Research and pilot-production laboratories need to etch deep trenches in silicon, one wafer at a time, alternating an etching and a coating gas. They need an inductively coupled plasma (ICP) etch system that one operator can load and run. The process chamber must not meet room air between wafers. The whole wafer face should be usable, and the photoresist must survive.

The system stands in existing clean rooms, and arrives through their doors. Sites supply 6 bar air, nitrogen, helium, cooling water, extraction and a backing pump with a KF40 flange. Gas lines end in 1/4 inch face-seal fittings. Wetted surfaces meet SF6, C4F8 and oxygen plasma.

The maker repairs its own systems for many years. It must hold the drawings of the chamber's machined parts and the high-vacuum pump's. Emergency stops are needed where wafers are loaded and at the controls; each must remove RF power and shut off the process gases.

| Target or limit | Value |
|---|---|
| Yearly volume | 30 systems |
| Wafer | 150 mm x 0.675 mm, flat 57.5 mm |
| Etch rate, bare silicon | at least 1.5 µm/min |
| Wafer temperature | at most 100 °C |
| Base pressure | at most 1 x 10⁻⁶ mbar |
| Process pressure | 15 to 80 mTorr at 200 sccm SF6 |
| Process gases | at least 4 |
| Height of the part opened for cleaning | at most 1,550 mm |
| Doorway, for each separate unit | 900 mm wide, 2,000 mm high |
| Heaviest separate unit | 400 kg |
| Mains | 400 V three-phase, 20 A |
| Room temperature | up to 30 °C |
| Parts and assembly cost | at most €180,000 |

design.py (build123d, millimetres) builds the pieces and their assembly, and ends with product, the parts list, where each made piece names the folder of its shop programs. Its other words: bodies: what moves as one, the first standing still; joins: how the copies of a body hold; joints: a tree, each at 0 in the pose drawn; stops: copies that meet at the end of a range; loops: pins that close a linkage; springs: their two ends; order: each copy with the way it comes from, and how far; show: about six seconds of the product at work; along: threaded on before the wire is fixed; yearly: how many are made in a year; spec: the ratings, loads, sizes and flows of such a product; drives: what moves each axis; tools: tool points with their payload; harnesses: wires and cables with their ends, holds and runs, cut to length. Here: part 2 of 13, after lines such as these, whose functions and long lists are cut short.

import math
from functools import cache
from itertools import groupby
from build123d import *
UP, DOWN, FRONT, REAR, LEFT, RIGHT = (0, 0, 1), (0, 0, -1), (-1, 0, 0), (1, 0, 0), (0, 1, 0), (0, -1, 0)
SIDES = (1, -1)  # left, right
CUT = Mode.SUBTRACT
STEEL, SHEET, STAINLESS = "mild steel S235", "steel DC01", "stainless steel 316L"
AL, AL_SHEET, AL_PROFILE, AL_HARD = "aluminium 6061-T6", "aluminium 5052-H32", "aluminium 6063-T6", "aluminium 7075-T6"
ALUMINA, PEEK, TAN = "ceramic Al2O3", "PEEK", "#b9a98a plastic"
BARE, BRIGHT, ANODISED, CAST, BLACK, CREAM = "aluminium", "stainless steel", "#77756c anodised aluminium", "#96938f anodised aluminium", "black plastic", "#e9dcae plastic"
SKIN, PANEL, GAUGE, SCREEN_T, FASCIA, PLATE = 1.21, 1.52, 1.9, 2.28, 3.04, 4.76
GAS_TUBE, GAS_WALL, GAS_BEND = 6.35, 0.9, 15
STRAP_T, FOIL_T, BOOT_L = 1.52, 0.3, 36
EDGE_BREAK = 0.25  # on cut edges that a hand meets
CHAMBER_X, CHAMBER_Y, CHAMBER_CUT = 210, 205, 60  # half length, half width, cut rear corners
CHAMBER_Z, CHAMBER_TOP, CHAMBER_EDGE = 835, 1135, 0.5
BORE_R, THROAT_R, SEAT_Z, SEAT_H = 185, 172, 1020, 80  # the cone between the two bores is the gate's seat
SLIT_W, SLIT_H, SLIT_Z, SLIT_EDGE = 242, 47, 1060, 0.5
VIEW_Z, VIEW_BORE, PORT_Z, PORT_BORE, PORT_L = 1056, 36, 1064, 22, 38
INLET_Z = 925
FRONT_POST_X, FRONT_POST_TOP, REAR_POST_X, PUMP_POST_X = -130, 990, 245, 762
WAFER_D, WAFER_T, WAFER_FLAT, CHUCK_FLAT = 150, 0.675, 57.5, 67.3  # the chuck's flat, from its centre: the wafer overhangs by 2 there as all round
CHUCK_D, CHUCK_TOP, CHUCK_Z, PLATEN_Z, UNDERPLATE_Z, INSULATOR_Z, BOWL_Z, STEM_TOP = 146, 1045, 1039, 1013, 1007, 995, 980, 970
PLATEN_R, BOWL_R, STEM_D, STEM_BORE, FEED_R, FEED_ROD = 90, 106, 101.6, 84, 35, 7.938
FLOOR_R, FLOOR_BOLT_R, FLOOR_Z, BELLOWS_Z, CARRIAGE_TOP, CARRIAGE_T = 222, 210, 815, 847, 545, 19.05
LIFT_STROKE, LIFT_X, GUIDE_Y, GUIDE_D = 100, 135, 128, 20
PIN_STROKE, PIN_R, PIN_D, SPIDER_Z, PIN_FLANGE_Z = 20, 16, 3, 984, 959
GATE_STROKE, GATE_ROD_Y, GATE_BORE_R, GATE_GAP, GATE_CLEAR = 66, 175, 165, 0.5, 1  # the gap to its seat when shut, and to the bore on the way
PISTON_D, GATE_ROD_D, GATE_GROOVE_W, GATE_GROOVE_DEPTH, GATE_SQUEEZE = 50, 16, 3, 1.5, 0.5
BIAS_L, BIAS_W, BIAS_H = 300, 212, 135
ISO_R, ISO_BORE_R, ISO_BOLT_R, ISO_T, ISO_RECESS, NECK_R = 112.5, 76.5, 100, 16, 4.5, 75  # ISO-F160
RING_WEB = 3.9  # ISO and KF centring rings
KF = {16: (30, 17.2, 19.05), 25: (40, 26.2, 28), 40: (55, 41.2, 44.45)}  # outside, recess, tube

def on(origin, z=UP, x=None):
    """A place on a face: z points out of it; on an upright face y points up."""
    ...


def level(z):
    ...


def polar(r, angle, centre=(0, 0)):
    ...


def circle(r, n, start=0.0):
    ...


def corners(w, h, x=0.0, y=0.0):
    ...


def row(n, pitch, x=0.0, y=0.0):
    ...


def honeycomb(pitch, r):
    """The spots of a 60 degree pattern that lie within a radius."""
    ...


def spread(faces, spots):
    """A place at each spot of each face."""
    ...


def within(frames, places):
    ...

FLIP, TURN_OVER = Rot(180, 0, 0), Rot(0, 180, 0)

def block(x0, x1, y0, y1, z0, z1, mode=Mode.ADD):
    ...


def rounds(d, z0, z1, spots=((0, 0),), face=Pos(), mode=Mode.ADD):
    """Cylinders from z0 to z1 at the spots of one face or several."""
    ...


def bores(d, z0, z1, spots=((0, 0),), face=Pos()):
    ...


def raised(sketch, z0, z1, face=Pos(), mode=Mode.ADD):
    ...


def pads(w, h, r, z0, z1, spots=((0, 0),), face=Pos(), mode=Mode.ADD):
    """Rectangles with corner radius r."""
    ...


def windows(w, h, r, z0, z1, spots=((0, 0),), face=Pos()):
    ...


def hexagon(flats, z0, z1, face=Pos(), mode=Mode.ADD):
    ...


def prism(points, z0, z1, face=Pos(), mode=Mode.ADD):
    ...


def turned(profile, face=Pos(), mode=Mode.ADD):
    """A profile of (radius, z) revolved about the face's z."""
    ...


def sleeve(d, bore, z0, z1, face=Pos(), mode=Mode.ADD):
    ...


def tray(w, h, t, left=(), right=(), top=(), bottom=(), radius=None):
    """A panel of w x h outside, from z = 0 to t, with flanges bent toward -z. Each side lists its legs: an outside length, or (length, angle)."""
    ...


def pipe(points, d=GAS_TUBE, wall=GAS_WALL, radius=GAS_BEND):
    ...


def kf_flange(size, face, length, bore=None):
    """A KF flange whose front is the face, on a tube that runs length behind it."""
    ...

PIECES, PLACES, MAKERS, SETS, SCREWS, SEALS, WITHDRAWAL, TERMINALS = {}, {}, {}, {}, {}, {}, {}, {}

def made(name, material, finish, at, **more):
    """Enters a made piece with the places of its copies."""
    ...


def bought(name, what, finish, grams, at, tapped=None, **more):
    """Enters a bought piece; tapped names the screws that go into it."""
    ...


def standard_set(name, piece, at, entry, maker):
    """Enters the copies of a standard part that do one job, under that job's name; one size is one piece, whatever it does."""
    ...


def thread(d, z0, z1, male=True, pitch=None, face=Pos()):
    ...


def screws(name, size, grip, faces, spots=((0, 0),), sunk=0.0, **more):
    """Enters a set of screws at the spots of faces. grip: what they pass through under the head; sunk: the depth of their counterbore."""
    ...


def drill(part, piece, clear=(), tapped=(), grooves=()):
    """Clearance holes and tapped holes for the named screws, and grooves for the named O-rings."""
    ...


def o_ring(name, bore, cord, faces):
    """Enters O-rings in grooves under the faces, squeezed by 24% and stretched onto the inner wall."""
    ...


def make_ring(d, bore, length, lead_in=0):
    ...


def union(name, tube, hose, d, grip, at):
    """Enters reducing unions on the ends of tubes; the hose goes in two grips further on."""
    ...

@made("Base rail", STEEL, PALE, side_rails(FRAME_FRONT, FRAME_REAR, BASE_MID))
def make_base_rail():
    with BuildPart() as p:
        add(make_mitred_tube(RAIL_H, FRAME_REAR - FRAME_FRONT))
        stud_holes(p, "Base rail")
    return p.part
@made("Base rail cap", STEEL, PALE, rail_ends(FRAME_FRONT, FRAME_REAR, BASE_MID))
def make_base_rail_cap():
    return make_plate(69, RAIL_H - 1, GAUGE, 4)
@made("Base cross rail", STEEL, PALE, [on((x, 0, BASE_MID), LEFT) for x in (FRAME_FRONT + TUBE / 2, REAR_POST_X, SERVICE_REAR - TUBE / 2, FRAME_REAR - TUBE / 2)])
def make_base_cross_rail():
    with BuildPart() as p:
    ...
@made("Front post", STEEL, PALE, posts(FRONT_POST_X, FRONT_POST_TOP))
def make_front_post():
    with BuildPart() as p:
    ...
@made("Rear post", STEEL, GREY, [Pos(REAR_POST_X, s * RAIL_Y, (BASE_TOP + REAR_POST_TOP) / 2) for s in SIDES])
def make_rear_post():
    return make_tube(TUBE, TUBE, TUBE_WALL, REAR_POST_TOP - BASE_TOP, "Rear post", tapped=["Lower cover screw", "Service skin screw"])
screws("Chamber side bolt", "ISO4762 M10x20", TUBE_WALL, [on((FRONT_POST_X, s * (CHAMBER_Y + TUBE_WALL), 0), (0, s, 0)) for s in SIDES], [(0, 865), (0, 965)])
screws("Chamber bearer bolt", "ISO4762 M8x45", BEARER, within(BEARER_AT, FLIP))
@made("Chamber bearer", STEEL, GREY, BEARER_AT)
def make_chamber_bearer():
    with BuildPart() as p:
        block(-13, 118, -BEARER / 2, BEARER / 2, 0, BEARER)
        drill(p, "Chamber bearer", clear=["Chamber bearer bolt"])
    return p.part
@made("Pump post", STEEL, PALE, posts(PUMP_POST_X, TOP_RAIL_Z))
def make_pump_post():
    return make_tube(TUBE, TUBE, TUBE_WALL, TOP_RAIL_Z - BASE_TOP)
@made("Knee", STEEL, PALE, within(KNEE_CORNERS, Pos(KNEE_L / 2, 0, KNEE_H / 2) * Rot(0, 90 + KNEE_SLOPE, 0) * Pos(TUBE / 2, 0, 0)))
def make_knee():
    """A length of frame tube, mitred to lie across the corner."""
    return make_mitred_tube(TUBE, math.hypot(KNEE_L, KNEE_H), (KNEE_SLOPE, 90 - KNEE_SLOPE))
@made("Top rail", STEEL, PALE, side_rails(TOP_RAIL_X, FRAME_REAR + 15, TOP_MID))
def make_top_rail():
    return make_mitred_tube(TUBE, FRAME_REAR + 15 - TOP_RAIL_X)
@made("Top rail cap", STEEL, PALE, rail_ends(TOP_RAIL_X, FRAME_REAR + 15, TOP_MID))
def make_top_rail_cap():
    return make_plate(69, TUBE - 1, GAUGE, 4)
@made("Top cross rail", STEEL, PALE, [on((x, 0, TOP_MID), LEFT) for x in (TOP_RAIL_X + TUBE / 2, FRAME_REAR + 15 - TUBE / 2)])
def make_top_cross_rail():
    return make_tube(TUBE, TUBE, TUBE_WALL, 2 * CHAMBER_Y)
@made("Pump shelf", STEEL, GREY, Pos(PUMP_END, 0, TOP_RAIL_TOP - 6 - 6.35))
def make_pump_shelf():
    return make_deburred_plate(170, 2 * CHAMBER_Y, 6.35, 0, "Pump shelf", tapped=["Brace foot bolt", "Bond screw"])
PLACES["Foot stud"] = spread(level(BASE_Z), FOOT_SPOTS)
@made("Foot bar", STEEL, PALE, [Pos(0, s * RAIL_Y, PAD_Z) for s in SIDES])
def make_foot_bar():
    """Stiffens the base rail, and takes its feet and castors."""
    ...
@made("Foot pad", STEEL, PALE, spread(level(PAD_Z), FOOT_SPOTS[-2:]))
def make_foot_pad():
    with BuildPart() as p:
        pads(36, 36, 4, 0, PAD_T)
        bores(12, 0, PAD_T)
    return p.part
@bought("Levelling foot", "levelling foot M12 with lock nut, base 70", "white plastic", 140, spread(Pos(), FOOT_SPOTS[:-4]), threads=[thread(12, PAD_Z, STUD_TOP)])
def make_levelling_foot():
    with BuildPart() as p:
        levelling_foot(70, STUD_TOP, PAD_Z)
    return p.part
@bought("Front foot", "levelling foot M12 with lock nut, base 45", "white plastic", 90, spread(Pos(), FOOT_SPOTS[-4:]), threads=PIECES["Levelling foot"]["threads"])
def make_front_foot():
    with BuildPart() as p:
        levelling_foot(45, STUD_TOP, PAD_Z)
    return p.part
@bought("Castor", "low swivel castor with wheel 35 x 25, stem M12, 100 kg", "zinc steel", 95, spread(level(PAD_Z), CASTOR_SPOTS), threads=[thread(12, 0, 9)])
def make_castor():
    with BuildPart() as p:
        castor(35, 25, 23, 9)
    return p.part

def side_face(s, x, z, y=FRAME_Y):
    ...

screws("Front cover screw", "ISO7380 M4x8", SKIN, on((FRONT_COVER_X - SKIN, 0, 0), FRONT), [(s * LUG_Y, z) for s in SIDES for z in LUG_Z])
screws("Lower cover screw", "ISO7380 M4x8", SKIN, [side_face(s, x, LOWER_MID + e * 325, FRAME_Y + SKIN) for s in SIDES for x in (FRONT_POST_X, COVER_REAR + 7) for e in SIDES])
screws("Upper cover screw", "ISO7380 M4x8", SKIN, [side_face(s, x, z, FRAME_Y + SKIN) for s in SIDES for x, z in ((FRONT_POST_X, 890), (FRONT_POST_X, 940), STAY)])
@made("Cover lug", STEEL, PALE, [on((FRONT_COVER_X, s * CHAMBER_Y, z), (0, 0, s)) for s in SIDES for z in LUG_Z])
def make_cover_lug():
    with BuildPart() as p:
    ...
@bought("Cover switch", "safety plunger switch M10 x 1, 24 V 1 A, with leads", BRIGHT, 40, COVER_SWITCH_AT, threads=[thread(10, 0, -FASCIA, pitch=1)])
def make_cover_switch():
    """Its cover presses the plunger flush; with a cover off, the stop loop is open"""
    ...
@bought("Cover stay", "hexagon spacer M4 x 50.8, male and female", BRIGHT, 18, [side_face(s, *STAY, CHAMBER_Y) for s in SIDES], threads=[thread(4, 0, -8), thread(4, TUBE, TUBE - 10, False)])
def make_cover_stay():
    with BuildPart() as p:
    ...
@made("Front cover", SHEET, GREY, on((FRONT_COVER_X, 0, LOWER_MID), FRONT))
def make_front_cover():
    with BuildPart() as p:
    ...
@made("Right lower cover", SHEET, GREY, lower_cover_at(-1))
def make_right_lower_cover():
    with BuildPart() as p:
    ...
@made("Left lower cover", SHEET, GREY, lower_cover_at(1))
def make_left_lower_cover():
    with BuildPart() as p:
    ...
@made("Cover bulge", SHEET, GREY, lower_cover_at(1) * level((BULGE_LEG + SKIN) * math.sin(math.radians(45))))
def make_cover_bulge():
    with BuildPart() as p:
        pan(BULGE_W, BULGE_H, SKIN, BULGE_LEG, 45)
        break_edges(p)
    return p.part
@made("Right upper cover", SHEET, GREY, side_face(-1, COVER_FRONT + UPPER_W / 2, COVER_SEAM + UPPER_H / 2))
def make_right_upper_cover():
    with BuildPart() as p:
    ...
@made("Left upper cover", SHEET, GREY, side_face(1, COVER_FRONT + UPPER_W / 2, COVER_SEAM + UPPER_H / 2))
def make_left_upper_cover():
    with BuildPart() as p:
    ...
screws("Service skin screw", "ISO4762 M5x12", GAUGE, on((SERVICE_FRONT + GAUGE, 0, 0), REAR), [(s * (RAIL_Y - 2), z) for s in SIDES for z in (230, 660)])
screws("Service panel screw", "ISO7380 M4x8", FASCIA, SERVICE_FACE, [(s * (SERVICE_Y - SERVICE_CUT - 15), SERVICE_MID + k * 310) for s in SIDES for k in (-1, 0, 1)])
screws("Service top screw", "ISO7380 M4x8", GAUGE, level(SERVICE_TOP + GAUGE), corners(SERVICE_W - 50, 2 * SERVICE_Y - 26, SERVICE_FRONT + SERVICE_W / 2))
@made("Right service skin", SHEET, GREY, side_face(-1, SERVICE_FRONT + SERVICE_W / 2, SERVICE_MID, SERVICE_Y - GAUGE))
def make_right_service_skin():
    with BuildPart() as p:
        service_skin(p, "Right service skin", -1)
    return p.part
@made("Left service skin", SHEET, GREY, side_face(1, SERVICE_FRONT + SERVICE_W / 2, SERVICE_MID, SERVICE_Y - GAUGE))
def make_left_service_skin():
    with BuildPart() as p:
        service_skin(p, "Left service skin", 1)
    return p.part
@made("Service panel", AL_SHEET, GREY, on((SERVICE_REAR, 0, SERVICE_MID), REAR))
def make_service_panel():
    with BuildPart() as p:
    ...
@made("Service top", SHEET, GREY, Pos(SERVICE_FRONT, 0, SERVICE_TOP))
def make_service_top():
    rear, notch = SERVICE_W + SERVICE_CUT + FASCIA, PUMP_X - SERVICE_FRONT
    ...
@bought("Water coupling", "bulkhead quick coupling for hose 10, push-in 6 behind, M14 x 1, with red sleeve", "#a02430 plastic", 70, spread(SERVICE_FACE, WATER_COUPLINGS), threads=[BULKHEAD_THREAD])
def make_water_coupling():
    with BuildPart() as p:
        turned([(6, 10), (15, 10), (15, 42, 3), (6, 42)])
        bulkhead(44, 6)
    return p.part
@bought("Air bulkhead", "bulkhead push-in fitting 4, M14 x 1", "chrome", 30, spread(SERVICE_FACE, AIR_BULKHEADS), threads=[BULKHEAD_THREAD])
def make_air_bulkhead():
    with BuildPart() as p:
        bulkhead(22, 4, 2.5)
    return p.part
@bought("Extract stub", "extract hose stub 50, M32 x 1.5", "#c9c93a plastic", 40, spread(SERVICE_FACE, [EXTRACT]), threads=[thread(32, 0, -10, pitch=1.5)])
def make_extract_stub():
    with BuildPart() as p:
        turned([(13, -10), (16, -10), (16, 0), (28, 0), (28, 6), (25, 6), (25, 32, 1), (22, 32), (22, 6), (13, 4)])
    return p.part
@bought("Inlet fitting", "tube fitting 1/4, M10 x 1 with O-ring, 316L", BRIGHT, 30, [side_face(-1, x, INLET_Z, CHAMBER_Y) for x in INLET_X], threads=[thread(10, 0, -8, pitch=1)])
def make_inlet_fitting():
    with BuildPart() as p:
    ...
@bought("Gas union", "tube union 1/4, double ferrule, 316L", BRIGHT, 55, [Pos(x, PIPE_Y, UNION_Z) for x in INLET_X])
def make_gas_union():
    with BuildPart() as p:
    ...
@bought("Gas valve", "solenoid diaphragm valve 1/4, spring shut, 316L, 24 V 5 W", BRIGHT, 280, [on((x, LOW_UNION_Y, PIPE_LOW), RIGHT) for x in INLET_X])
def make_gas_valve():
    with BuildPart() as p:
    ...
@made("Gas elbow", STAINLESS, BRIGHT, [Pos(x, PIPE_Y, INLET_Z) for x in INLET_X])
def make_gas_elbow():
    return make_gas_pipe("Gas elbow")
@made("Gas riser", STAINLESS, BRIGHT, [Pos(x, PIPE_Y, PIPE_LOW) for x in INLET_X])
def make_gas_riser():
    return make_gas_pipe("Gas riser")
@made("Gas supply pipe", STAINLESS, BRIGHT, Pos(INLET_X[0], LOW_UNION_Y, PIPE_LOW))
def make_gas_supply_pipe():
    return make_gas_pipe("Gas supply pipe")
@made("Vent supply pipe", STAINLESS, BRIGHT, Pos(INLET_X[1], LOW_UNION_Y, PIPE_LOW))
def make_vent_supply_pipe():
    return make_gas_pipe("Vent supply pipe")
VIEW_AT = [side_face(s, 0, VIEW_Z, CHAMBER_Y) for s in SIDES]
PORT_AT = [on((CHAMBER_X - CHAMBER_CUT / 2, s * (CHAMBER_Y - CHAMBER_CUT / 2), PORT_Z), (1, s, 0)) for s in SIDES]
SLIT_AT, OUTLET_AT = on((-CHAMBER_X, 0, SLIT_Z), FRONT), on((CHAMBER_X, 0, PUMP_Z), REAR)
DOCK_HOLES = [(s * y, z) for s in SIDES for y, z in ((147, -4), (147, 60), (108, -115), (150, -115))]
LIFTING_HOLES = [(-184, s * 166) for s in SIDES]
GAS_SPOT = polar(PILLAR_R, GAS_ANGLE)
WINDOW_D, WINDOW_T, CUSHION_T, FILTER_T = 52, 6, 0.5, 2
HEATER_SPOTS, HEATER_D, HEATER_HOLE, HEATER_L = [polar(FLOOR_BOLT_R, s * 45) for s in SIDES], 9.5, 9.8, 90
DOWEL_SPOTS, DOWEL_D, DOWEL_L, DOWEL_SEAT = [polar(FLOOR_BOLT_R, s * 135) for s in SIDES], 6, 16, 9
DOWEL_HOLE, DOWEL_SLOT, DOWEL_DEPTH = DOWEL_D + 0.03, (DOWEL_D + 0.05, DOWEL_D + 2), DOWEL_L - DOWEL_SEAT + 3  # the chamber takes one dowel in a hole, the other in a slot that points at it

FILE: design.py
screws("Viewport screw", "ISO4762 M5x20", 12, within(VIEW_AT, level(12)), circle(38, 6))
screws("Port screw", "ISO4762 M4x12", 6, within(PORT_AT, level(6)), circle(27, 4, 45))
o_ring("Viewport seal", 42, 3, VIEW_AT)
o_ring("Port seal", 28, 3, within(PORT_AT, FLIP))
o_ring("Chamber top seal", 348, 5, level(CHAMBER_TOP))
o_ring("Gas riser seal", 8, 2, Pos(*GAS_SPOT, CHAMBER_TOP))


@made("Chamber", AL, BARE, level(CHAMBER_Z), inside=ANODISED)
def make_chamber():
    here, high = level(-CHAMBER_Z), CHAMBER_TOP - CHAMBER_Z
    half = [(-CHAMBER_X, CHAMBER_Y, 2), (CHAMBER_X - CHAMBER_CUT, CHAMBER_Y), (CHAMBER_X, CHAMBER_Y - CHAMBER_CUT)]
    inlets = within(here, PLACES["Inlet fitting"][:2])
    with BuildPart() as p:
        prism(half + [(x, -y, *r) for x, y, *r in half[::-1]], 0, high)
        chamfer(p.edges().filter_by(Axis.Z, reverse=True), CHAMBER_EDGE)
        turned([(0, CHAMBER_Z), (BORE_R, CHAMBER_Z), (BORE_R, SEAT_Z), (THROAT_R, SEAT_Z + SEAT_H), (THROAT_R, CHAMBER_TOP), (0, CHAMBER_TOP)], here * Rot(0, 0, 70), CUT)
        windows(SLIT_W, SLIT_H, 8, -110, 0, face=here * SLIT_AT)  # slit 200
        bores(8, -16, 0, DOCK_HOLES, here * SLIT_AT)
        chamfer(p.faces().sort_by(Axis.X)[0].inner_wires().edges(), SLIT_EDGE)
        bores(2 * ISO_BORE_R, -70, 0, face=here * OUTLET_AT)  # ISO-F160
        bores(VIEW_BORE, -40, 0, face=within(here, VIEW_AT))
        bores(PORT_BORE, -85, 0, face=within(here, PORT_AT))
        bores(10, -11, 0, face=inlets)
        bores(5, -20, 0, face=inlets[0])  # process gas rises inside the wall
        bores(6, INLET_Z - 5, CHAMBER_TOP, [GAS_SPOT], here)
        bores(5, -45, 0, face=inlets[1])  # vent
        bores(16, high - 28, high, LIFTING_HOLES)
        bores(HEATER_HOLE, 0, FLOOR_Z + HEATER_L + 3 - CHAMBER_Z, HEATER_SPOTS)
        bores(DOWEL_HOLE, 0, DOWEL_DEPTH, DOWEL_SPOTS[:1])
        windows(*DOWEL_SLOT, DOWEL_D / 2, 0, DOWEL_DEPTH, DOWEL_SPOTS[1:])
        bores(4, -11, 0, face=within(here, PLACES["Cover stay"]))
        drill(p, "Chamber", tapped=["Chamber side bolt", "Chamber bearer bolt", "Viewport screw", "Port screw", "Floor bolt", "Source bolt", "Outlet bolt"],
              grooves=["Viewport seal", "Chamber top seal", "Gas riser seal"])
    return p.part


@bought("Lifting hole plug", "screw plug M16, nylon", BLACK, 4, spread(level(CHAMBER_TOP), LIFTING_HOLES), threads=[thread(16, 0, -10, pitch=2)])
def make_lifting_hole_plug():
    with BuildPart() as p:
        turned([(0, -10), (8, -10), (8, 0), (12, 0), (12, 3, 1.5), (0, 3)])
    return p.part


@made("Viewport window", "quartz glass", "clear", VIEW_AT)
def make_viewport_window():
    with BuildPart() as p:
        rounds(WINDOW_D, 0, WINDOW_T)
    return p.part


@made("Viewport cushion", "rubber FKM", "black rubber", within(VIEW_AT, level(WINDOW_T)))
def make_viewport_cushion():
    return make_ring(WINDOW_D, 42, CUSHION_T + 0.1)


@bought("Viewport filter", "UV-blocking shielding window 52 x 2, with wire mesh and conductive rim", "clear", 11, within(VIEW_AT, level(WINDOW_T + CUSHION_T)), material="glass")
def make_viewport_filter():
    """Keeps the plasma's ultraviolet and the RF in; the cushion presses its rim onto the earthed ring"""
    with BuildPart() as p:
        rounds(WINDOW_D, 0, FILTER_T)
    return p.part


@made("Viewport ring", STAINLESS, BRIGHT, VIEW_AT)
def make_viewport_ring():
    recess = WINDOW_T + CUSHION_T + FILTER_T
    with BuildPart() as p:
        turned([(26.3, 0), (47, 0), (47, 11), (46, 12), (29, 12), (29, 26), (27, 28), (20, 28), (20, recess), (26.3, recess)])
        drill(p, "Viewport ring", clear=["Viewport screw"])
    return p.part


@made("Gauge port", STAINLESS, BRIGHT, PORT_AT)
def make_gauge_port():
    with BuildPart() as p:
        sleeve(66, PORT_BORE, 0, 6)
        kf_flange(25, level(PORT_L), PORT_L, PORT_BORE)
        drill(p, "Gauge port", clear=["Port screw"], grooves=["Port seal"])
    return p.part


def past(face):
    """The front of the flange that is clamped to this one, looking on in the same way."""
    return face * level(RING_WEB)


PORT_ENDS = within(PORT_AT, level(PORT_L))
ELBOW_LEG, GAUGE_X, GAUGE_RISE, NIPPLE_L = 26, 334, 53, 48
GAUGE_VALVE_AT = Pos(GAUGE_X, (past(PORT_ENDS[1]) * level(ELBOW_LEG)).position.Y, PORT_Z)
NIPPLE_AT = past(GAUGE_VALVE_AT * level(GAUGE_RISE))
MANOMETER_AT = past(NIPPLE_AT * level(NIPPLE_L))


GAUGE_VALVE_AIR = on((92, 36, 0), LEFT)


@bought("Gauge valve", "pneumatic angle valve KF25 to KF16, 45 degree inlet, spring shut", BRIGHT, 850, GAUGE_VALVE_AT)
def make_gauge_valve():
    inlet, along = GAUGE_VALVE_AT.inverse() * past(PORT_ENDS[1]), on((0, 0, 0), REAR)
    with BuildPart() as p:
        turned([(0, -66), (21, -66, 3), (21, 24), (25, 24), (25, 52), (22, 52), (22, 56), (26, 56), (26, 118, 4), (0, 118)], along)
        kf_flange(16, level(GAUGE_RISE), GAUGE_RISE - 12)
        bores(15, 0, 25)
        air_fittings(GAUGE_VALVE_AIR)
        bores(PORT_BORE, -66, 14, face=along)
        kf_flange(25, inlet * FLIP, 12, PORT_BORE)
        pipe([(inlet * level(12)).position, (inlet * level(ELBOW_LEG)).position, (-66, 0, 0)], 27, 2.4, 20)
    return p.part


@made("Gauge nipple", STAINLESS, BRIGHT, NIPPLE_AT)
def make_gauge_nipple():
    with BuildPart() as p:
        kf_flange(16, FLIP, NIPPLE_L / 2)
        kf_flange(16, level(NIPPLE_L), NIPPLE_L / 2)
    return p.part


MANOMETER, CAN_SPOT, CAN_W, CAN_Z, CAN_TOP, CAN_RIM = "heated capacitance manometer 100 mTorr, KF16, 24 V 15 W", [(14, 3)], 98, 44, 174, 7


@bought("Manometer", MANOMETER, BARE, 1100, MANOMETER_AT)
def make_manometer():
    with BuildPart() as p:
        pads(CAN_W, CAN_W, 30, CAN_Z + CAN_RIM, CAN_TOP - CAN_RIM, CAN_SPOT)
        bores(10, CAN_Z, CAN_TOP, row(2, 26, y=CAN_W / 2 + 3), [Pos(*CAN_SPOT[0]) * Rot(0, 0, 90 * k) for k in range(4)])  # flutes
        rounds(KF[16][2], CAN_TOP - CAN_RIM, CAN_TOP)
        kf_flange(16, FLIP, CAN_Z + CAN_RIM)
    return p.part


@bought("Manometer cap", MANOMETER, BLACK, 40, within(MANOMETER_AT, [level(CAN_Z), level(CAN_TOP - CAN_RIM)]))
def make_manometer_cap():
    with BuildPart() as p:
        pads(CAN_W + 3, CAN_W + 3, 31, 0, CAN_RIM, CAN_SPOT)
        bores(KF[16][2], 0, CAN_RIM)
    return p.part


@bought("Cold cathode gauge", "cold cathode gauge KF25, 24 V 2 W", "#d9962b plastic", 800, past(PORT_ENDS[0]))
def make_cold_cathode_gauge():
    with BuildPart() as p:
        kf_flange(25, FLIP, 22, PORT_BORE)
        pads(76, 96, 8, 22, 92)
    return p.part


# ---------------------------------------------------------------- slit gate, electrode and lift

FLOOR_UNDER, CARRIAGE_Z = level(FLOOR_Z) * FLIP, CARRIAGE_TOP - CARRIAGE_T
GATE_AT, GATE_SPOTS, GUIDE_SPOTS, LIFT_SPOTS = level(SEAT_Z - GATE_STROKE), circle(GATE_ROD_Y, 2, 90), circle(GUIDE_Y, 2, 90), circle(LIFT_X, 2)
GATE_CYLINDER_AT, LIFT_CYLINDER_AT = spread(level(FLOOR_Z), GATE_SPOTS), spread(FLOOR_UNDER, LIFT_SPOTS)
PIN_SPOTS, COOLANT_ANGLES, HELIUM_SPOT, RF_SPOT = circle(PIN_R, 3), (150, 210), polar(FEED_R, 90), polar(FEED_R, 0)
FEED_SPOTS, CONTACT_SPOTS, CONTACT_D = [polar(FEED_R, a) for a in COOLANT_ANGLES] + [HELIUM_SPOT], [polar(FEED_R, s * 50) for s in SIDES], 5
PLATEN_TUBE_L, CHANNEL_R, DIELECTRIC_T, BAFFLE_SPOTS = 100, 57, 0.8, circle(BOWL_R + 7, 3)
CLAMP_AT, CLAMP_H, CLAMP_BORES = Pos(140, 0, CARRIAGE_TOP), 20, {48: 3, 57: 6, 66: 4, 75: 4, 84: 6}  # y and diameter of each line
CHUCK_FILTER_SPOT, CHUCK_FILTER_H = (0, 28), 60
screws("Floor bolt", "ISO4762 M8x45", CHAMBER_Z - FLOOR_Z, FLOOR_UNDER, circle(FLOOR_BOLT_R, 4, 32) + circle(FLOOR_BOLT_R, 4, 58))
screws("Bellows foot screw", "ISO4762 M6x25", 18, FLOOR_UNDER, circle(64, 6, 30), sunk=2)
screws("Gate cylinder screw", "ISO4762 M6x25", 14, within(GATE_CYLINDER_AT, level(-14) * FLIP), row(2, 84))
screws("Lift cylinder screw", "ISO4762 M8x25", 13, within(LIFT_CYLINDER_AT, level(13)), corners(44, 90)[::3])
screws("Lift rod screw", "ISO4762 M10x35", CARRIAGE_T, level(CARRIAGE_Z) * FLIP, LIFT_SPOTS)
screws("Stem screw", "ISO4762 M5x20", CARRIAGE_T - 9, level(CARRIAGE_Z) * FLIP, circle((STEM_D + STEM_BORE) / 4, 4, 45), sunk=9)
screws("Bushing screw", "ISO4762 M5x20", 8, spread(level(CARRIAGE_TOP + 8), GUIDE_SPOTS), circle(21.5, 4, 45))
screws("Bowl screw", "ISO4762 M5x20", BOWL_Z - STEM_TOP, level(STEM_TOP) * FLIP, circle(81, 6))
screws("Platen screw", "ISO4762 M6x35", PLATEN_Z - BOWL_Z - 7, level(BOWL_Z) * FLIP, circle(76, 6, 30), sunk=7, material=PEEK, finish=TAN)
screws("Pin flange screw", "ISO4762 M3x16", 10, level(PIN_FLANGE_Z - 10) * FLIP, circle(27, 4, 45))
screws("Pin cylinder screw", "ISO4762 M4x12", 5, level(CARRIAGE_TOP + 5), circle(23, 2))
screws("Baffle screw", "ISO4762 M4x12", GAUGE, level(INSULATOR_Z + GAUGE), BAFFLE_SPOTS)
screws("Hose clamp screw", "ISO7045 M4x30", CLAMP_H, CLAMP_AT * level(CLAMP_H), [(0, 96)])
o_ring("Floor seal", 380, 5, level(CHAMBER_Z))
o_ring("Bellows foot seal", 148, 4, level(CHAMBER_Z))
o_ring("Gate rod seal", GATE_ROD_D - 0.5, 2.5, spread(level(FLOOR_Z + 0.6) * FLIP, GATE_SPOTS))
o_ring("Stem seal", 100, 3, level(BOWL_Z))
o_ring("Bowl seal", 100, 3, level(INSULATOR_Z))
o_ring("Platen seal", 100, 3, level(UNDERPLATE_Z) * FLIP)
o_ring("Pin flange seal", 44.5, 1.5, level(PIN_FLANGE_Z))


@made("Floor flange", AL, BARE, level(FLOOR_Z))
def make_floor_flange():
    t = CHAMBER_Z - FLOOR_Z
    with BuildPart() as p:
        sleeve(2 * FLOOR_R, STEM_D + 3, 0, t)
        block(-FLOOR_R - 1, CHAMBER_X - 2, 2 - CHAMBER_Y, CHAMBER_Y - 2, 0, t, Mode.INTERSECT)
        chamfer([edge for face in p.faces().filter_by(Axis.Z) for edge in face.outer_wire().edges()], EDGE_BREAK)
        bores(GATE_ROD_D + 0.5, 0, t, GATE_SPOTS)
        bores(GATE_ROD_D + 4, 0, 3.2, GATE_SPOTS)
        bores(10, 0, 15, GUIDE_SPOTS)
        bores(12, 0, t, HEATER_SPOTS)
        bores(DOWEL_D, 0, t, DOWEL_SPOTS)
        bores(6, 0, 13, [PROBE_SPOT])
        drill(p, "Floor flange", clear=["Floor bolt", "Bellows foot screw"], tapped=["Gate cylinder screw", "Lift cylinder screw"], grooves=["Floor seal", "Bellows foot seal"])
    return p.part


def make_dowel_pin():
    with BuildPart() as p:
        rounds(DOWEL_D, 0, DOWEL_L)
        chamfer(p.edges().filter_by(GeomType.CIRCLE), 0.4)
    return p.part


def dowels(name, at):
    standard_set(name, "Dowel pin", at, {"bought": f"ISO2338 {DOWEL_D}x{DOWEL_L}", "material": "stainless steel 304"}, make_dowel_pin)


dowels("Floor dowel", spread(level(CHAMBER_Z - DOWEL_SEAT), DOWEL_SPOTS))  # they set the flange on the bore's axis, and with it gate, electrode and heaters


@bought("Wall heater", f"screw-in cartridge heater {HEATER_D} x {HEATER_L}, M12, 230 V 250 W, with thermostat and thermal fuse", BRIGHT, 70, spread(level(FLOOR_Z), HEATER_SPOTS), threads=[thread(12, 0, 12)])
def make_wall_heater():
    with BuildPart() as p:
        rounds(HEATER_D, 12, HEATER_L)
        rounds(12, 0, 12)
        hexagon(16, -8, 0)
    return p.part


PROBE_SPOT = polar(180, -28)


@bought("Wall probe", "screw-in Pt100 probe M6", BRIGHT, 6, Pos(*PROBE_SPOT, FLOOR_Z), threads=[thread(6, 0, 9)])
def make_wall_probe():
    with BuildPart() as p:
        rounds(6, 0, 9)
        hexagon(10, -8, 0)
    return p.part


GATE_SEAL_W, GATE_SEAL_H, GATE_SEAL_R = SLIT_W + 14, SLIT_H + 14, 15


def gate_seal_band(inside, outside, width):
    """A frame round the slit, between two cones that lie so far inside the seat."""
    with BuildPart() as p:
        turned([(BORE_R - inside, 0), (BORE_R - outside, 0), (THROAT_R - outside, SEAT_H), (THROAT_R - inside, SEAT_H)])
        pads(GATE_SEAL_W + width, GATE_SEAL_H + width, GATE_SEAL_R + width / 2, -130, 0, face=level(-SEAT_Z) * SLIT_AT, mode=Mode.INTERSECT)
        windows(GATE_SEAL_W - width, GATE_SEAL_H - width, GATE_SEAL_R - width / 2, -130, 0, face=level(-SEAT_Z) * SLIT_AT)
    return p.part


SEAT_SLOPE, GATE_PAD_D, GATE_PAD_DEPTH, GATE_PAD_PILOT = (BORE_R - THROAT_R) / SEAT_H, 20, 8, 5
GATE_PAD_AT = [Rot(0, 0, s * angle) * on(((BORE_R + THROAT_R) / 2 - GATE_GAP, 0, SEAT_H / 2), (1, 0, SEAT_SLOPE)) for angle in (25, 75) for s in SIDES]


@made("Slit gate", AL, ANODISED, GATE_AT)
def make_slit_gate():
    """A ring that its rods lift into the chamber's cone, until their pistons end the stroke: it shuts the slit and lines the wall.
    Its metal never meets the wall, and has room to grow: the seal bears on one side, four pads on the other."""
    groove = gate_seal_band(GATE_GAP + GATE_GROOVE_DEPTH, -1, GATE_GROOVE_W)
    with BuildPart() as p:
        turned([(GATE_BORE_R, 0), (BORE_R - GATE_CLEAR, 0), (BORE_R - GATE_CLEAR, (GATE_CLEAR - GATE_GAP) / SEAT_SLOPE), (THROAT_R - GATE_GAP, SEAT_H), (GATE_BORE_R, SEAT_H)])
        bores(GATE_PAD_D, -GATE_PAD_DEPTH, 1, face=GATE_PAD_AT)
        bores(GATE_PAD_PILOT, GATE_BORE_R - BORE_R, 0, face=GATE_PAD_AT)  # guides the counterbore; a worn pad is pushed out through it
        add(groove, mode=CUT)
        bores(VIEW_BORE, -50, 0, face=within(level(-SEAT_Z), VIEW_AT))
        bores(PORT_BORE, -95, 0, face=within(level(-SEAT_Z), PORT_AT))
        bores(8, 0, 15, GATE_SPOTS)
    return p.part


@made("Gate pad", "PTFE", "white plastic", within(GATE_AT, GATE_PAD_AT))
def make_gate_pad():
    """Bears the push of the seal and of the vented lock. Its friction is less than the cone's slope, so it lets go; the hole vents its pocket."""
    r, crown = GATE_PAD_D / 2 + 0.04, GATE_GAP - 0.05
    with BuildPart() as p:
        turned([(1, -GATE_PAD_DEPTH), (r - 0.5, -GATE_PAD_DEPTH), (r, 1 - GATE_PAD_DEPTH), (r, crown - 0.25), (4, crown), (1, crown)])
    return p.part


@bought("Gate seal", "bonded slit seal 258 x 63, section 2 x 2.5, FKM 60 Shore, PTFE-coated", "black rubber", 7, GATE_AT, material="rubber FKM")
def make_gate_seal():
    return gate_seal_band(GATE_GAP + GATE_GROOVE_DEPTH, -GATE_SQUEEZE, GATE_GROOVE_W - 1)


GATE_CYLINDER, LIFT_CYLINDER = (f"air cylinder bore {PISTON_D} stroke {stroke}, flange, reed switches, pilot check valves" for stroke in (GATE_STROKE, LIFT_STROKE))
PIN_CYLINDER = f"low-speed air cylinder bore 16 stroke {PIN_STROKE}, flange, reed switches, meter-out speed controllers with pilot check valves"
GATE_ROD_TOP, GATE_ROD_END, GATE_PISTON_L = SEAT_Z - GATE_STROKE - FLOOR_Z, -GATE_STROKE - 35, 15
PIN_PORTS = [on((x, -14.5, z), RIGHT) for x, z in ((-6, 42), (6, 14))]
AIR_PORTS = {  # the mouths of each unit's push-in fittings
    "Gate cylinder": [on((44, 11, z), REAR) for z in (-25, -103)],
    "Lift cylinder": [on((10, -36, z), REAR) for z in (45, 140)],
    "Pin cylinder": within(PIN_PORTS, on((0, 16, 6), LEFT)),
}


def air_fittings(mouths):
    rounds(9, -14, 0, face=mouths)
    bores(2.5, -12, 0, face=mouths)


@bought("Gate cylinder", GATE_CYLINDER, BARE, 950, GATE_CYLINDER_AT)
def make_gate_cylinder():
    with BuildPart() as p:
        pads(64, 64, 8, -GATE_STROKE - 50, -14)
        pads(104, 64, 6, -14, 0)
        bores(GATE_ROD_D + 0.1, GATE_ROD_END, 0)
        bores(PISTON_D, GATE_ROD_END, GATE_ROD_END + GATE_PISTON_L + GATE_STROKE)
        air_fittings(AIR_PORTS["Gate cylinder"])
        drill(p, "Gate cylinder", clear=["Gate cylinder screw"])
    return p.part


@bought("Gate cylinder rod", GATE_CYLINDER, "chrome", 400, GATE_CYLINDER_AT, threads=[thread(8, GATE_ROD_TOP, GATE_ROD_TOP + 12)])
def make_gate_cylinder_rod():
    with BuildPart() as p:
        rounds(GATE_ROD_D, GATE_ROD_END, GATE_ROD_TOP)
        rounds(PISTON_D - 0.1, GATE_ROD_END, GATE_ROD_END + GATE_PISTON_L)
        rounds(8, GATE_ROD_TOP, GATE_ROD_TOP + 12)
    return p.part


LIFT_REACH = FLOOR_Z - CARRIAGE_TOP


@bought("Lift cylinder", LIFT_CYLINDER, BARE, 1250, LIFT_CYLINDER_AT)
def make_lift_cylinder():
    with BuildPart() as p:
        pads(64, 110, 6, 0, 13)
        pads(64, 64, 8, 13, LIFT_STROKE + 62)
        bores(20.1, 25, LIFT_STROKE + 62)
        air_fittings(AIR_PORTS["Lift cylinder"])
        drill(p, "Lift cylinder", clear=["Lift cylinder screw"])
    return p.part


@bought("Lift cylinder rod", LIFT_CYLINDER, "chrome", 400, LIFT_CYLINDER_AT, tapped="Lift rod screw")
def make_lift_cylinder_rod():
    with BuildPart() as p:
        rounds(20, 25 + LIFT_STROKE, LIFT_REACH)
        drill(p, "Lift cylinder rod", tapped=["Lift rod screw"])
    return p.part


BUSHING_L = 42
GUIDE_L = LIFT_REACH + BUSHING_L - 8
screws("Lift stop screw", "ISO4762 M8x25", 6, level(FLOOR_Z - GUIDE_L - 6) * FLIP, GUIDE_SPOTS)


@bought("Guide rod", f"hardened shaft 20 h6 x {GUIDE_L}, stud M10, tapped M8", "chrome", 750, spread(FLOOR_UNDER, GUIDE_SPOTS), tapped="Lift stop screw", threads=[thread(10, 0, -11)])
def make_guide_rod():
    with BuildPart() as p:
        rounds(GUIDE_D, 0, GUIDE_L)
        rounds(10, -11, 0)
        drill(p, "Guide rod", tapped=["Lift stop screw"])
    return p.part


@made("Lift stop", "stainless steel 303", BRIGHT, spread(FLOOR_UNDER * level(GUIDE_L), GUIDE_SPOTS))
def make_lift_stop():
    return make_ring(31, 9, 6)


@bought("Ball bushing", "flanged ball bushing LMF20", "steel", 180, spread(level(CARRIAGE_TOP), GUIDE_SPOTS))
def make_ball_bushing():
    with BuildPart() as p:
        sleeve(32, GUIDE_D + 0.04, 8 - BUSHING_L, 0)
        sleeve(54, GUIDE_D + 0.04, 0, 8)
        drill(p, "Ball bushing", clear=["Bushing screw"])
    return p.part


@made("Lift carriage", AL, BARE, level(CARRIAGE_Z))
def make_lift_carriage():
    with BuildPart() as p:
        quarter = [(BIAS_L / 2 + 22, BIAS_W / 2, 10), (70, BIAS_W / 2, 10), (28, GUIDE_Y + 32, 10)]
        half = quarter + [(-x, y, r) for x, y, r in quarter[::-1]]
        prism(half + [(-x, -y, r) for x, y, r in half], 0, CARRIAGE_T)
        bores(32.05, 0, CARRIAGE_T, GUIDE_SPOTS)
        bores(15, 0, CARRIAGE_T, [RF_SPOT])
        bores(6, CARRIAGE_T - 12, CARRIAGE_T, [CHUCK_FILTER_SPOT])
        drill(p, "Lift carriage", clear=["Lift rod screw", "Stem screw"], tapped=["Bushing screw", "Pin cylinder screw", "Bias box screw", "Hose clamp screw"])
    return p.part

@bought("Hose clamp", "five-way split hose clamp, bores 3 to 6, PP", "#2f7d4a plastic", 18, CLAMP_AT)
def make_hose_clamp():
    with BuildPart() as p:
        pads(16, 62, 3, 0, CLAMP_H, [(0, 72)])
        for y, d in CLAMP_BORES.items():
            bores(d, -8, 8, face=on((0, y, CLAMP_H / 2), REAR))
        drill(p, "Hose clamp", clear=["Hose clamp screw"])
    return p.part


BELLOWS = {  # edge-welded: outside, inside, ply, folds, free length, length as drawn, stroke
    "Lift bellows": (140, 110, 0.2, 64, 180, STEM_TOP - BELLOWS_Z, LIFT_STROKE),
    "Pin bellows": (26, 13, 0.08, 32, 38, SPIDER_Z - PIN_FLANGE_Z, PIN_STROKE),
}
LIP_W, LIP_RELIEF, LIP_H = 0.8, 2.6, 2


def weld_lip(d, face):
    """Two grooves leave a thin ring, which melts with the bellows' last diaphragm"""
    for inner in (d + LIP_W, d - LIP_W - 2 * LIP_RELIEF):
        sleeve(inner + 2 * LIP_RELIEF, inner, -LIP_H, 0, face, CUT)


@made("Bellows foot", STAINLESS, BRIGHT, level(CHAMBER_Z))
def make_bellows_foot():
    with BuildPart() as p:
        sleeve(164, STEM_D + 3, 0, BELLOWS_Z - CHAMBER_Z)
        weld_lip(BELLOWS["Lift bellows"][1] + 2 * LIP_W, level(BELLOWS_Z - CHAMBER_Z))
        drill(p, "Bellows foot", tapped=["Bellows foot screw"])
    return p.part


@made("Lift bellows", STAINLESS, BRIGHT, level(BELLOWS_Z))
def make_lift_bellows():
    return make_ring(*BELLOWS["Lift bellows"][:2], STEM_TOP - BELLOWS_Z)


@made("Bellows liner", "PTFE", "white plastic", level(BELLOWS_Z))
def make_bellows_liner():
    """Stands in the foot's inner groove, and keeps the bellows from bowing under the air inside it."""
    outer, bore, foot, top = BELLOWS["Lift bellows"][1] / 2 - 0.5, STEM_D / 2 + 0.5, STEM_D / 2 + 2.1, STEM_TOP - BELLOWS_Z - 2
    with BuildPart() as p:
        turned([(foot, -LIP_H), (outer, -LIP_H), (outer, top - 6), (outer - 1.5, top), (bore, top), (bore, 0.5), (foot, 0.5)])
    return p.part


STEM_WINDOW = 35


@made("Stem", STAINLESS, BRIGHT, level(CARRIAGE_TOP) * Rot(0, 0, STEM_WINDOW))
def make_stem():
    with BuildPart() as p:
        sleeve(STEM_D, STEM_BORE, 0, STEM_TOP - CARRIAGE_TOP)
        bores(25, 30, 60, face=Rot(0, 0, -STEM_WINDOW) * on((0, 0, 90), RIGHT))  # for the pin cylinder's hoses
        windows(40, 100, 16, 25, 60, face=on((0, 0, 85), REAR))  # for coolant, helium and the chuck's cable
        drill(p, "Stem", tapped=["Stem screw"])
    return p.part


@made("Stem flange", STAINLESS, BRIGHT, level(STEM_TOP))
def make_stem_flange():
    with BuildPart() as p:
        sleeve(176, STEM_BORE, 0, BOWL_Z - STEM_TOP)
        weld_lip(BELLOWS["Lift bellows"][0] - LIP_W, FLIP)
        drill(p, "Stem flange", clear=["Bowl screw"], grooves=["Stem seal"])
    return p.part


SHOULDER_Z = CHUCK_Z - 4


@made("Electrode bowl", AL, ANODISED, level(BOWL_Z))
def make_electrode_bowl():
    """The earthed shield round the platen."""
    floor, rim = INSULATOR_Z - BOWL_Z, SHOULDER_Z - BOWL_Z - 0.5
    with BuildPart() as p:
        turned([(STEM_BORE / 2, 0), (BOWL_R + 13, 0), (BOWL_R + 13, floor), (BOWL_R, floor), (BOWL_R, rim), (BOWL_R - 5, rim), (BOWL_R - 5, floor), (STEM_BORE / 2, floor)])
        bores(4, 0, floor, BAFFLE_SPOTS)
        drill(p, "Electrode bowl", clear=["Platen screw"], tapped=["Bowl screw"], grooves=["Bowl seal"])
    return p.part


@made("Baffle", AL_SHEET, ANODISED, level(INSULATOR_Z))
def make_baffle():
    with BuildPart() as p:
        sleeve(2 * GATE_BORE_R - 6, 2 * BOWL_R + 1, 0, GAUGE)
        bores(16, 0, GAUGE, circle(130, 36) + circle(149, 36, 5))
        drill(p, "Baffle", clear=["Baffle screw"])
    return p.part


@made("Electrode insulator", ALUMINA, CREAM, level(INSULATOR_Z))
def make_electrode_insulator():
    floor, rim = UNDERPLATE_Z - INSULATOR_Z, SHOULDER_Z - INSULATOR_Z - 0.5
    with BuildPart() as p:
        turned([(STEM_BORE / 2, 0), (BOWL_R - 6, 0), (BOWL_R - 6, rim), (PLATEN_R + 1, rim), (PLATEN_R + 1, floor), (STEM_BORE / 2, floor)])
        drill(p, "Electrode insulator", clear=["Platen screw"])
    return p.part


@made("Platen underplate", AL, ANODISED, level(UNDERPLATE_Z), threads=[thread(6, 0, 6, False, face=Pos(*RF_SPOT))])
def make_platen_underplate():
    t, boss = PLATEN_Z - UNDERPLATE_Z, PIN_FLANGE_Z - UNDERPLATE_Z
    with BuildPart() as p:
        turned([(21, boss), (30.5, boss), (30.5, 0), (PLATEN_R, 0), (PLATEN_R, t), (21, t)])
        bores(GAS_TUBE + 0.05, 0, t, FEED_SPOTS)
        bores(6, 0, t, [RF_SPOT])
        bores(CONTACT_D + 0.1, 0, t, CONTACT_SPOTS)
        drill(p, "Platen underplate", clear=["Platen screw"], tapped=["Pin flange screw"], grooves=["Platen seal"])
    return p.part


@made("Platen", AL, ANODISED, level(PLATEN_Z))
def make_platen():
    top, shoulder = CHUCK_Z - PLATEN_Z, SHOULDER_Z - PLATEN_Z
    with BuildPart() as p:
        turned([(0, 0), (PLATEN_R, 0), (PLATEN_R, shoulder), (CHUCK_D / 2, shoulder), (CHUCK_D / 2, top), (0, top)])
        block(-PLATEN_R, -CHUCK_FLAT, -PLATEN_R, PLATEN_R, shoulder, top, CUT)
        with BuildSketch():  # the coolant's channel
            with BuildLine(mode=Mode.PRIVATE):
                arc = CenterArc((0, 0), CHANNEL_R, -COOLANT_ANGLES[0], 2 * COOLANT_ANGLES[0])
            SlotArc(arc, 14)
            for angle in COOLANT_ANGLES:
                with Locations(polar((FEED_R + CHANNEL_R) / 2, angle)):
                    SlotCenterToCenter(CHANNEL_R - FEED_R, 10, rotation=angle)
        extrude(amount=8, mode=CUT)
        bores(PIN_D + 0.6, 0, top, PIN_SPOTS + [HELIUM_SPOT])
        bores(CONTACT_D + 0.1, 0, top, CONTACT_SPOTS)
        drill(p, "Platen", tapped=["Platen screw"])
    return p.part


@made("Platen tube", AL, BARE, spread(level(PLATEN_Z) * Rot(0, 180, 0), [(-x, y) for x, y in FEED_SPOTS]))
def make_platen_tube():
    return make_ring(GAS_TUBE, GAS_TUBE - 2 * GAS_WALL, PLATEN_TUBE_L)


PLATEN_ENDS, UNION_GRIP = within(PLACES["Platen tube"], level(PLATEN_TUBE_L)), 10
union("Platen union", GAS_TUBE, 6, 12, UNION_GRIP, PLATEN_ENDS[:2])
union("Helium union", GAS_TUBE, 4, 12, UNION_GRIP, PLATEN_ENDS[2])
CHUCK_BASE_T = CHUCK_TOP - CHUCK_Z - DIELECTRIC_T
POLE_AT = [level(CHUCK_BASE_T - FOIL_T), level(CHUCK_BASE_T) * FLIP]  # the second pole is the first turned over


def chuck_plan(inset=0.0):
    """The wafer's shape, so far inside the chuck's edge."""
    with BuildSketch() as s:
        Circle(CHUCK_D / 2 - inset)
        with Locations((inset - CHUCK_FLAT, 0)):
            Rectangle(CHUCK_D, CHUCK_D, align=(Align.MAX, Align.CENTER), mode=CUT)
    return s.sketch


def half_moon(margin):
    """One pole of the chuck, clear of the pins and the helium inlet."""
    plan = chuck_plan(2 - margin)
    with BuildSketch() as s:
        add(plan)
        Circle(PIN_R + 4 - margin, mode=CUT)
        with Locations((0, 1.5 - margin)):
            Rectangle(CHUCK_D, CHUCK_D, align=(Align.CENTER, Align.MAX), mode=CUT)
        fillet(s.vertices(), 3 + margin)
        with Locations(HELIUM_SPOT):
            Circle(4 - margin, mode=CUT)
    return s.sketch


@made("Chuck base", ALUMINA, "#d9d4c4 plastic", level(CHUCK_Z))
def make_chuck_base():
    with BuildPart() as p:
        raised(chuck_plan(), 0, CHUCK_BASE_T)
        for pole in POLE_AT:
            raised(half_moon(0.3), -0.15, FOIL_T + 0.15, pole, CUT)
        bores(PIN_D + 0.6, 0, CHUCK_BASE_T, PIN_SPOTS)
        bores(2, 0, CHUCK_BASE_T, CONTACT_SPOTS + [HELIUM_SPOT])
    return p.part


@made("Chuck electrode", "molybdenum", "steel", within(level(CHUCK_Z), POLE_AT))
def make_chuck_electrode():
    with BuildPart() as p:
        raised(half_moon(0), 0, FOIL_T)
    return p.part


@made("Chuck", ALUMINA, "#d9d4c4 plastic", level(CHUCK_TOP - DIELECTRIC_T))
def make_chuck():
    """The dielectric face of the wafer chuck 150: at 2 kV on each pole it holds 14 Torr of helium."""
    floor, land = DIELECTRIC_T - 0.15, 6
    outer = CHUCK_D / 2 - land - 1
    with BuildPart() as p:
        raised(chuck_plan(), 0, DIELECTRIC_T)
        raised(chuck_plan(land) - chuck_plan(land + 2), floor, DIELECTRIC_T, mode=CUT)  # helium grooves
        sleeve(2 * FEED_R + 2, 2 * FEED_R - 2, floor, DIELECTRIC_T, mode=CUT)
        for k in range(4):
            windows(outer - FEED_R, 2, 0, floor, DIELECTRIC_T, [((outer + FEED_R) / 2, 0)], Rot(0, 0, 45 + 90 * k))
        bores(PIN_D + 0.6, 0, DIELECTRIC_T, PIN_SPOTS)
        bores(1.5, 0, DIELECTRIC_T, [HELIUM_SPOT])
    return p.part


@bought("Chuck contact", "ceramic feedthrough 5 kV, Kovar pin 1.5", "white plastic", 4, spread(level(UNDERPLATE_Z), CONTACT_SPOTS))
def make_chuck_contact():
    with BuildPart() as p:
        rounds(CONTACT_D, -10, CHUCK_Z - UNDERPLATE_Z)
        rounds(1.5, -16, CHUCK_Z + CHUCK_BASE_T - FOIL_T - UNDERPLATE_Z)
    return p.part


@bought("Chuck filter", "two-line RF blocking filter 13.56 MHz 60 dB, 5 kV, in a can on a stud M6", BRIGHT, 70, Pos(*CHUCK_FILTER_SPOT, CARRIAGE_TOP), threads=[thread(6, 0, -9)])
def make_chuck_filter():
    """Keeps the platen's RF inside the stem, and out of the chuck's cable and supply."""
    with BuildPart() as p:
        turned([(0, -9), (3, -9), (3, 0), (12, 0), (12, CHUCK_FILTER_H, 1), (0, CHUCK_FILTER_H)])
    return p.part


RING_PLAY, RING_BORE_R, LEDGE_H, POCKET_R = 0.2, CHUCK_D / 2 + 0.8, CHUCK_TOP - SHOULDER_Z - 0.3, WAFER_D / 2 + 0.5


@made("Edge ring", ALUMINA, CREAM, level(SHOULDER_Z))
def make_edge_ring():
    """The flat in its bore keys it to the chuck, and shields the platen where the wafer doesn't; three short lands centre it."""
    with BuildSketch() as bore:
        Circle(RING_BORE_R)
        with Locations((-CHUCK_FLAT - RING_PLAY, 0)):
            Rectangle(CHUCK_FLAT + CHUCK_D / 2 + 2 * RING_PLAY, CHUCK_D + 2 * RING_PLAY, align=(Align.MIN, Align.CENTER), mode=Mode.INTERSECT)
    with BuildPart() as p:
        turned([(0, 0), (BOWL_R, 0), (BOWL_R, LEDGE_H + 3), (POCKET_R + 1.5, LEDGE_H + 3), (POCKET_R, LEDGE_H + 1), (POCKET_R, LEDGE_H), (0, LEDGE_H)])  # wafer pocket 150, with a lead-in
        raised(bore.sketch, 0, LEDGE_H, mode=CUT)
    return p.part


@bought("Wafer", "silicon wafer 150", "#4b4f66 plastic", 28, level(CHUCK_TOP), prop=True, material="crystal silicon")
def make_wafer():
    with BuildPart() as p:
        rounds(WAFER_D, 0, WAFER_T)
        block(-WAFER_D, -math.sqrt(WAFER_D ** 2 - WAFER_FLAT ** 2) / 2, -WAFER_D, WAFER_D, 0, WAFER_T, CUT)
    return p.part


PUSH_ROD_TOP, PIN_ROD_TOP = PIN_FLANGE_Z - 10 - PIN_STROKE, CARRIAGE_TOP + 68


@made("Lift pin", ALUMINA, CREAM, spread(level(SPIDER_Z + 1), PIN_SPOTS))
def make_lift_pin():
    with BuildPart() as p:
        rounds(PIN_D, 0, CHUCK_TOP - 2 - SPIDER_Z - 1)
    return p.part


@made("Pin spider", STAINLESS, BRIGHT, level(SPIDER_Z), threads=[thread(5, PUSH_ROD_TOP - SPIDER_Z - 1.5, PUSH_ROD_TOP - SPIDER_Z - 10)])
def make_pin_spider():
    end = PUSH_ROD_TOP - SPIDER_Z
    with BuildPart() as p:
        turned([(0, end - 10), (2.5, end - 10), (2.5, end - 1.5), (1.9, end - 1.5), (1.9, end), (3.97, end), (3.97, 0), (20, 0), (20, 7), (0, 7)])
        bores(PIN_D + 0.1, 1, 7, PIN_SPOTS)
    return p.part


@made("Pin bellows", STAINLESS, BRIGHT, level(PIN_FLANGE_Z))
def make_pin_bellows():
    return make_ring(*BELLOWS["Pin bellows"][:2], SPIDER_Z - PIN_FLANGE_Z)


@made("Pin flange", STAINLESS, BRIGHT, level(PIN_FLANGE_Z - 10))
def make_pin_flange():
    with BuildPart() as p:
        sleeve(61, 8, 0, 10)
        weld_lip(BELLOWS["Pin bellows"][0] - LIP_W, level(10))
        drill(p, "Pin flange", clear=["Pin flange screw"], grooves=["Pin flange seal"])
    return p.part


PUSH_ROD_L = PUSH_ROD_TOP - PIN_ROD_TOP


@made("Pin push rod", PEEK, TAN, level(PIN_ROD_TOP), threads=[thread(5, 0, 12, False), thread(5, PUSH_ROD_L, PUSH_ROD_L - 12, False)])
def make_pin_push_rod():
    with BuildPart() as p:
        rounds(12.7, 0, PUSH_ROD_L)
        bores(5, 0, 13, face=[Pos(), level(PUSH_ROD_L) * FLIP])
    return p.part


@bought("Pin cylinder", PIN_CYLINDER, BARE, 120, level(CARRIAGE_TOP))
def make_pin_cylinder():
    """A meter-out speed controller sits in each port. With its needle locked at an opening of 0.15 across, it holds the pins to 20 mm/s."""
    with BuildPart() as p:
        pads(56, 29, 4, 0, 5)
        pads(29, 29, 4, 5, 62)
        bores(8.1, 15, 62)
        for controller in PIN_PORTS:
            turned([(0, 0), (4, 0), (4, 12), (1.5, 12), (1.5, 16), (3, 16), (3, 20), (0, 20)], controller)
            pads(10, 10, 1, 1, 11, face=controller)
            hexagon(7, 12, 14, controller)
        air_fittings(AIR_PORTS["Pin cylinder"])
        drill(p, "Pin cylinder", clear=["Pin cylinder screw"])
    return p.part


@bought("Pin cylinder rod", PIN_CYLINDER, "chrome", 25, level(PIN_ROD_TOP), threads=[thread(5, 0, 10)])
def make_pin_cylinder_rod():
    with BuildPart() as p:
        rounds(8, CARRIAGE_TOP + 15 - PIN_ROD_TOP, 0)
        rounds(5, 0, 10)
    return p.part


@made("Bias feed rod", "copper", "silver", Pos(*RF_SPOT, UNDERPLATE_Z), threads=[thread(6, 1.5, 5.5)])
def make_bias_feed_rod():
    tip = CARRIAGE_Z - 34 - UNDERPLATE_Z
    with BuildPart() as p:
        turned([(0, tip), (3, tip), (FEED_ROD / 2, tip + 2), (FEED_ROD / 2, 0), (2.3, 0), (2.3, 1.5), (3, 1.5), (3, 5.5), (0, 5.5)])
    return p.part


BIAS_FLOOR, BIAS_MID, VENT_HOLE, VENT_PITCH = CARRIAGE_Z - BIAS_H + SCREEN_T, CARRIAGE_Z - BIAS_H / 2, 8, 10.8
BIAS_FAN_AT, BIAS_VENT_AT, FAN_HOLES = on((-BIAS_L / 2, 0, BIAS_MID), FRONT), [side_face(s, 8, BIAS_MID, BIAS_W / 2) for s in SIDES], honeycomb(VENT_PITCH, 55)
screws("Bias box screw", "ISO4762 M5x12", SCREEN_T, level(CARRIAGE_Z - SCREEN_T) * FLIP, corners(BIAS_L + 24, BIAS_W - 50))


@made("Bias match box", AL_SHEET, BARE, level(BIAS_FLOOR) * FLIP)
def make_bias_match_box():
    """Its fan blows along the inductor, and the air leaves by both sides."""
    hung = [BIAS_H - SCREEN_T, (20, -90)]
    with BuildPart() as p:
        tray(BIAS_L, BIAS_W, SCREEN_T, hung, hung, [BIAS_H], [BIAS_H])
        cut_outs(p, "Bias match box", SCREEN_T)
        here = PLACES["Bias match box"][0].inverse()
        bores(5, -SCREEN_T, 0, face=within(here, STAND_OFF_AT[2:] + PLACES["Feed post"]))
        bores(16.2, -SCREEN_T, 0, face=here * DETECTOR_AT)
        bores(VENT_HOLE, -SCREEN_T, 0, FAN_HOLES, here * BIAS_FAN_AT)
        bores(VENT_HOLE, -SCREEN_T, 0, honeycomb(VENT_PITCH, 40), within(here, BIAS_VENT_AT))
        drill(p, "Bias match box", clear=["Bias box screw", "Motor plate screw"], tapped=["Data socket screw", "Earthing screw", "Fan screw"])
    return p.part


MANIFOLD_AT, MANIFOLD_H = on((REAR_POST_X + 20, 0, 720), FRONT), 34
MANIFOLD_PORTS = [[Pos(x, y, MANIFOLD_H + 8) for y in (15, -15)] for x, _ in row(7, 26)]  # a pair for each valve, from left to right
MANIFOLD_VALVES, Y_PORTS = (0, 1, 3, 4, 5), within(MANIFOLD_PORTS[0] + MANIFOLD_PORTS[1], level(-8))  # gate, lift, two pairs of pilots, pins; two stations are blanked
Y_BRANCHES = spread(level(24), row(2, 10))
MANIFOLD_AIR, MANIFOLD_SOCKET = (on((x, -30, MANIFOLD_H / 2), RIGHT) for x in (88, 0))
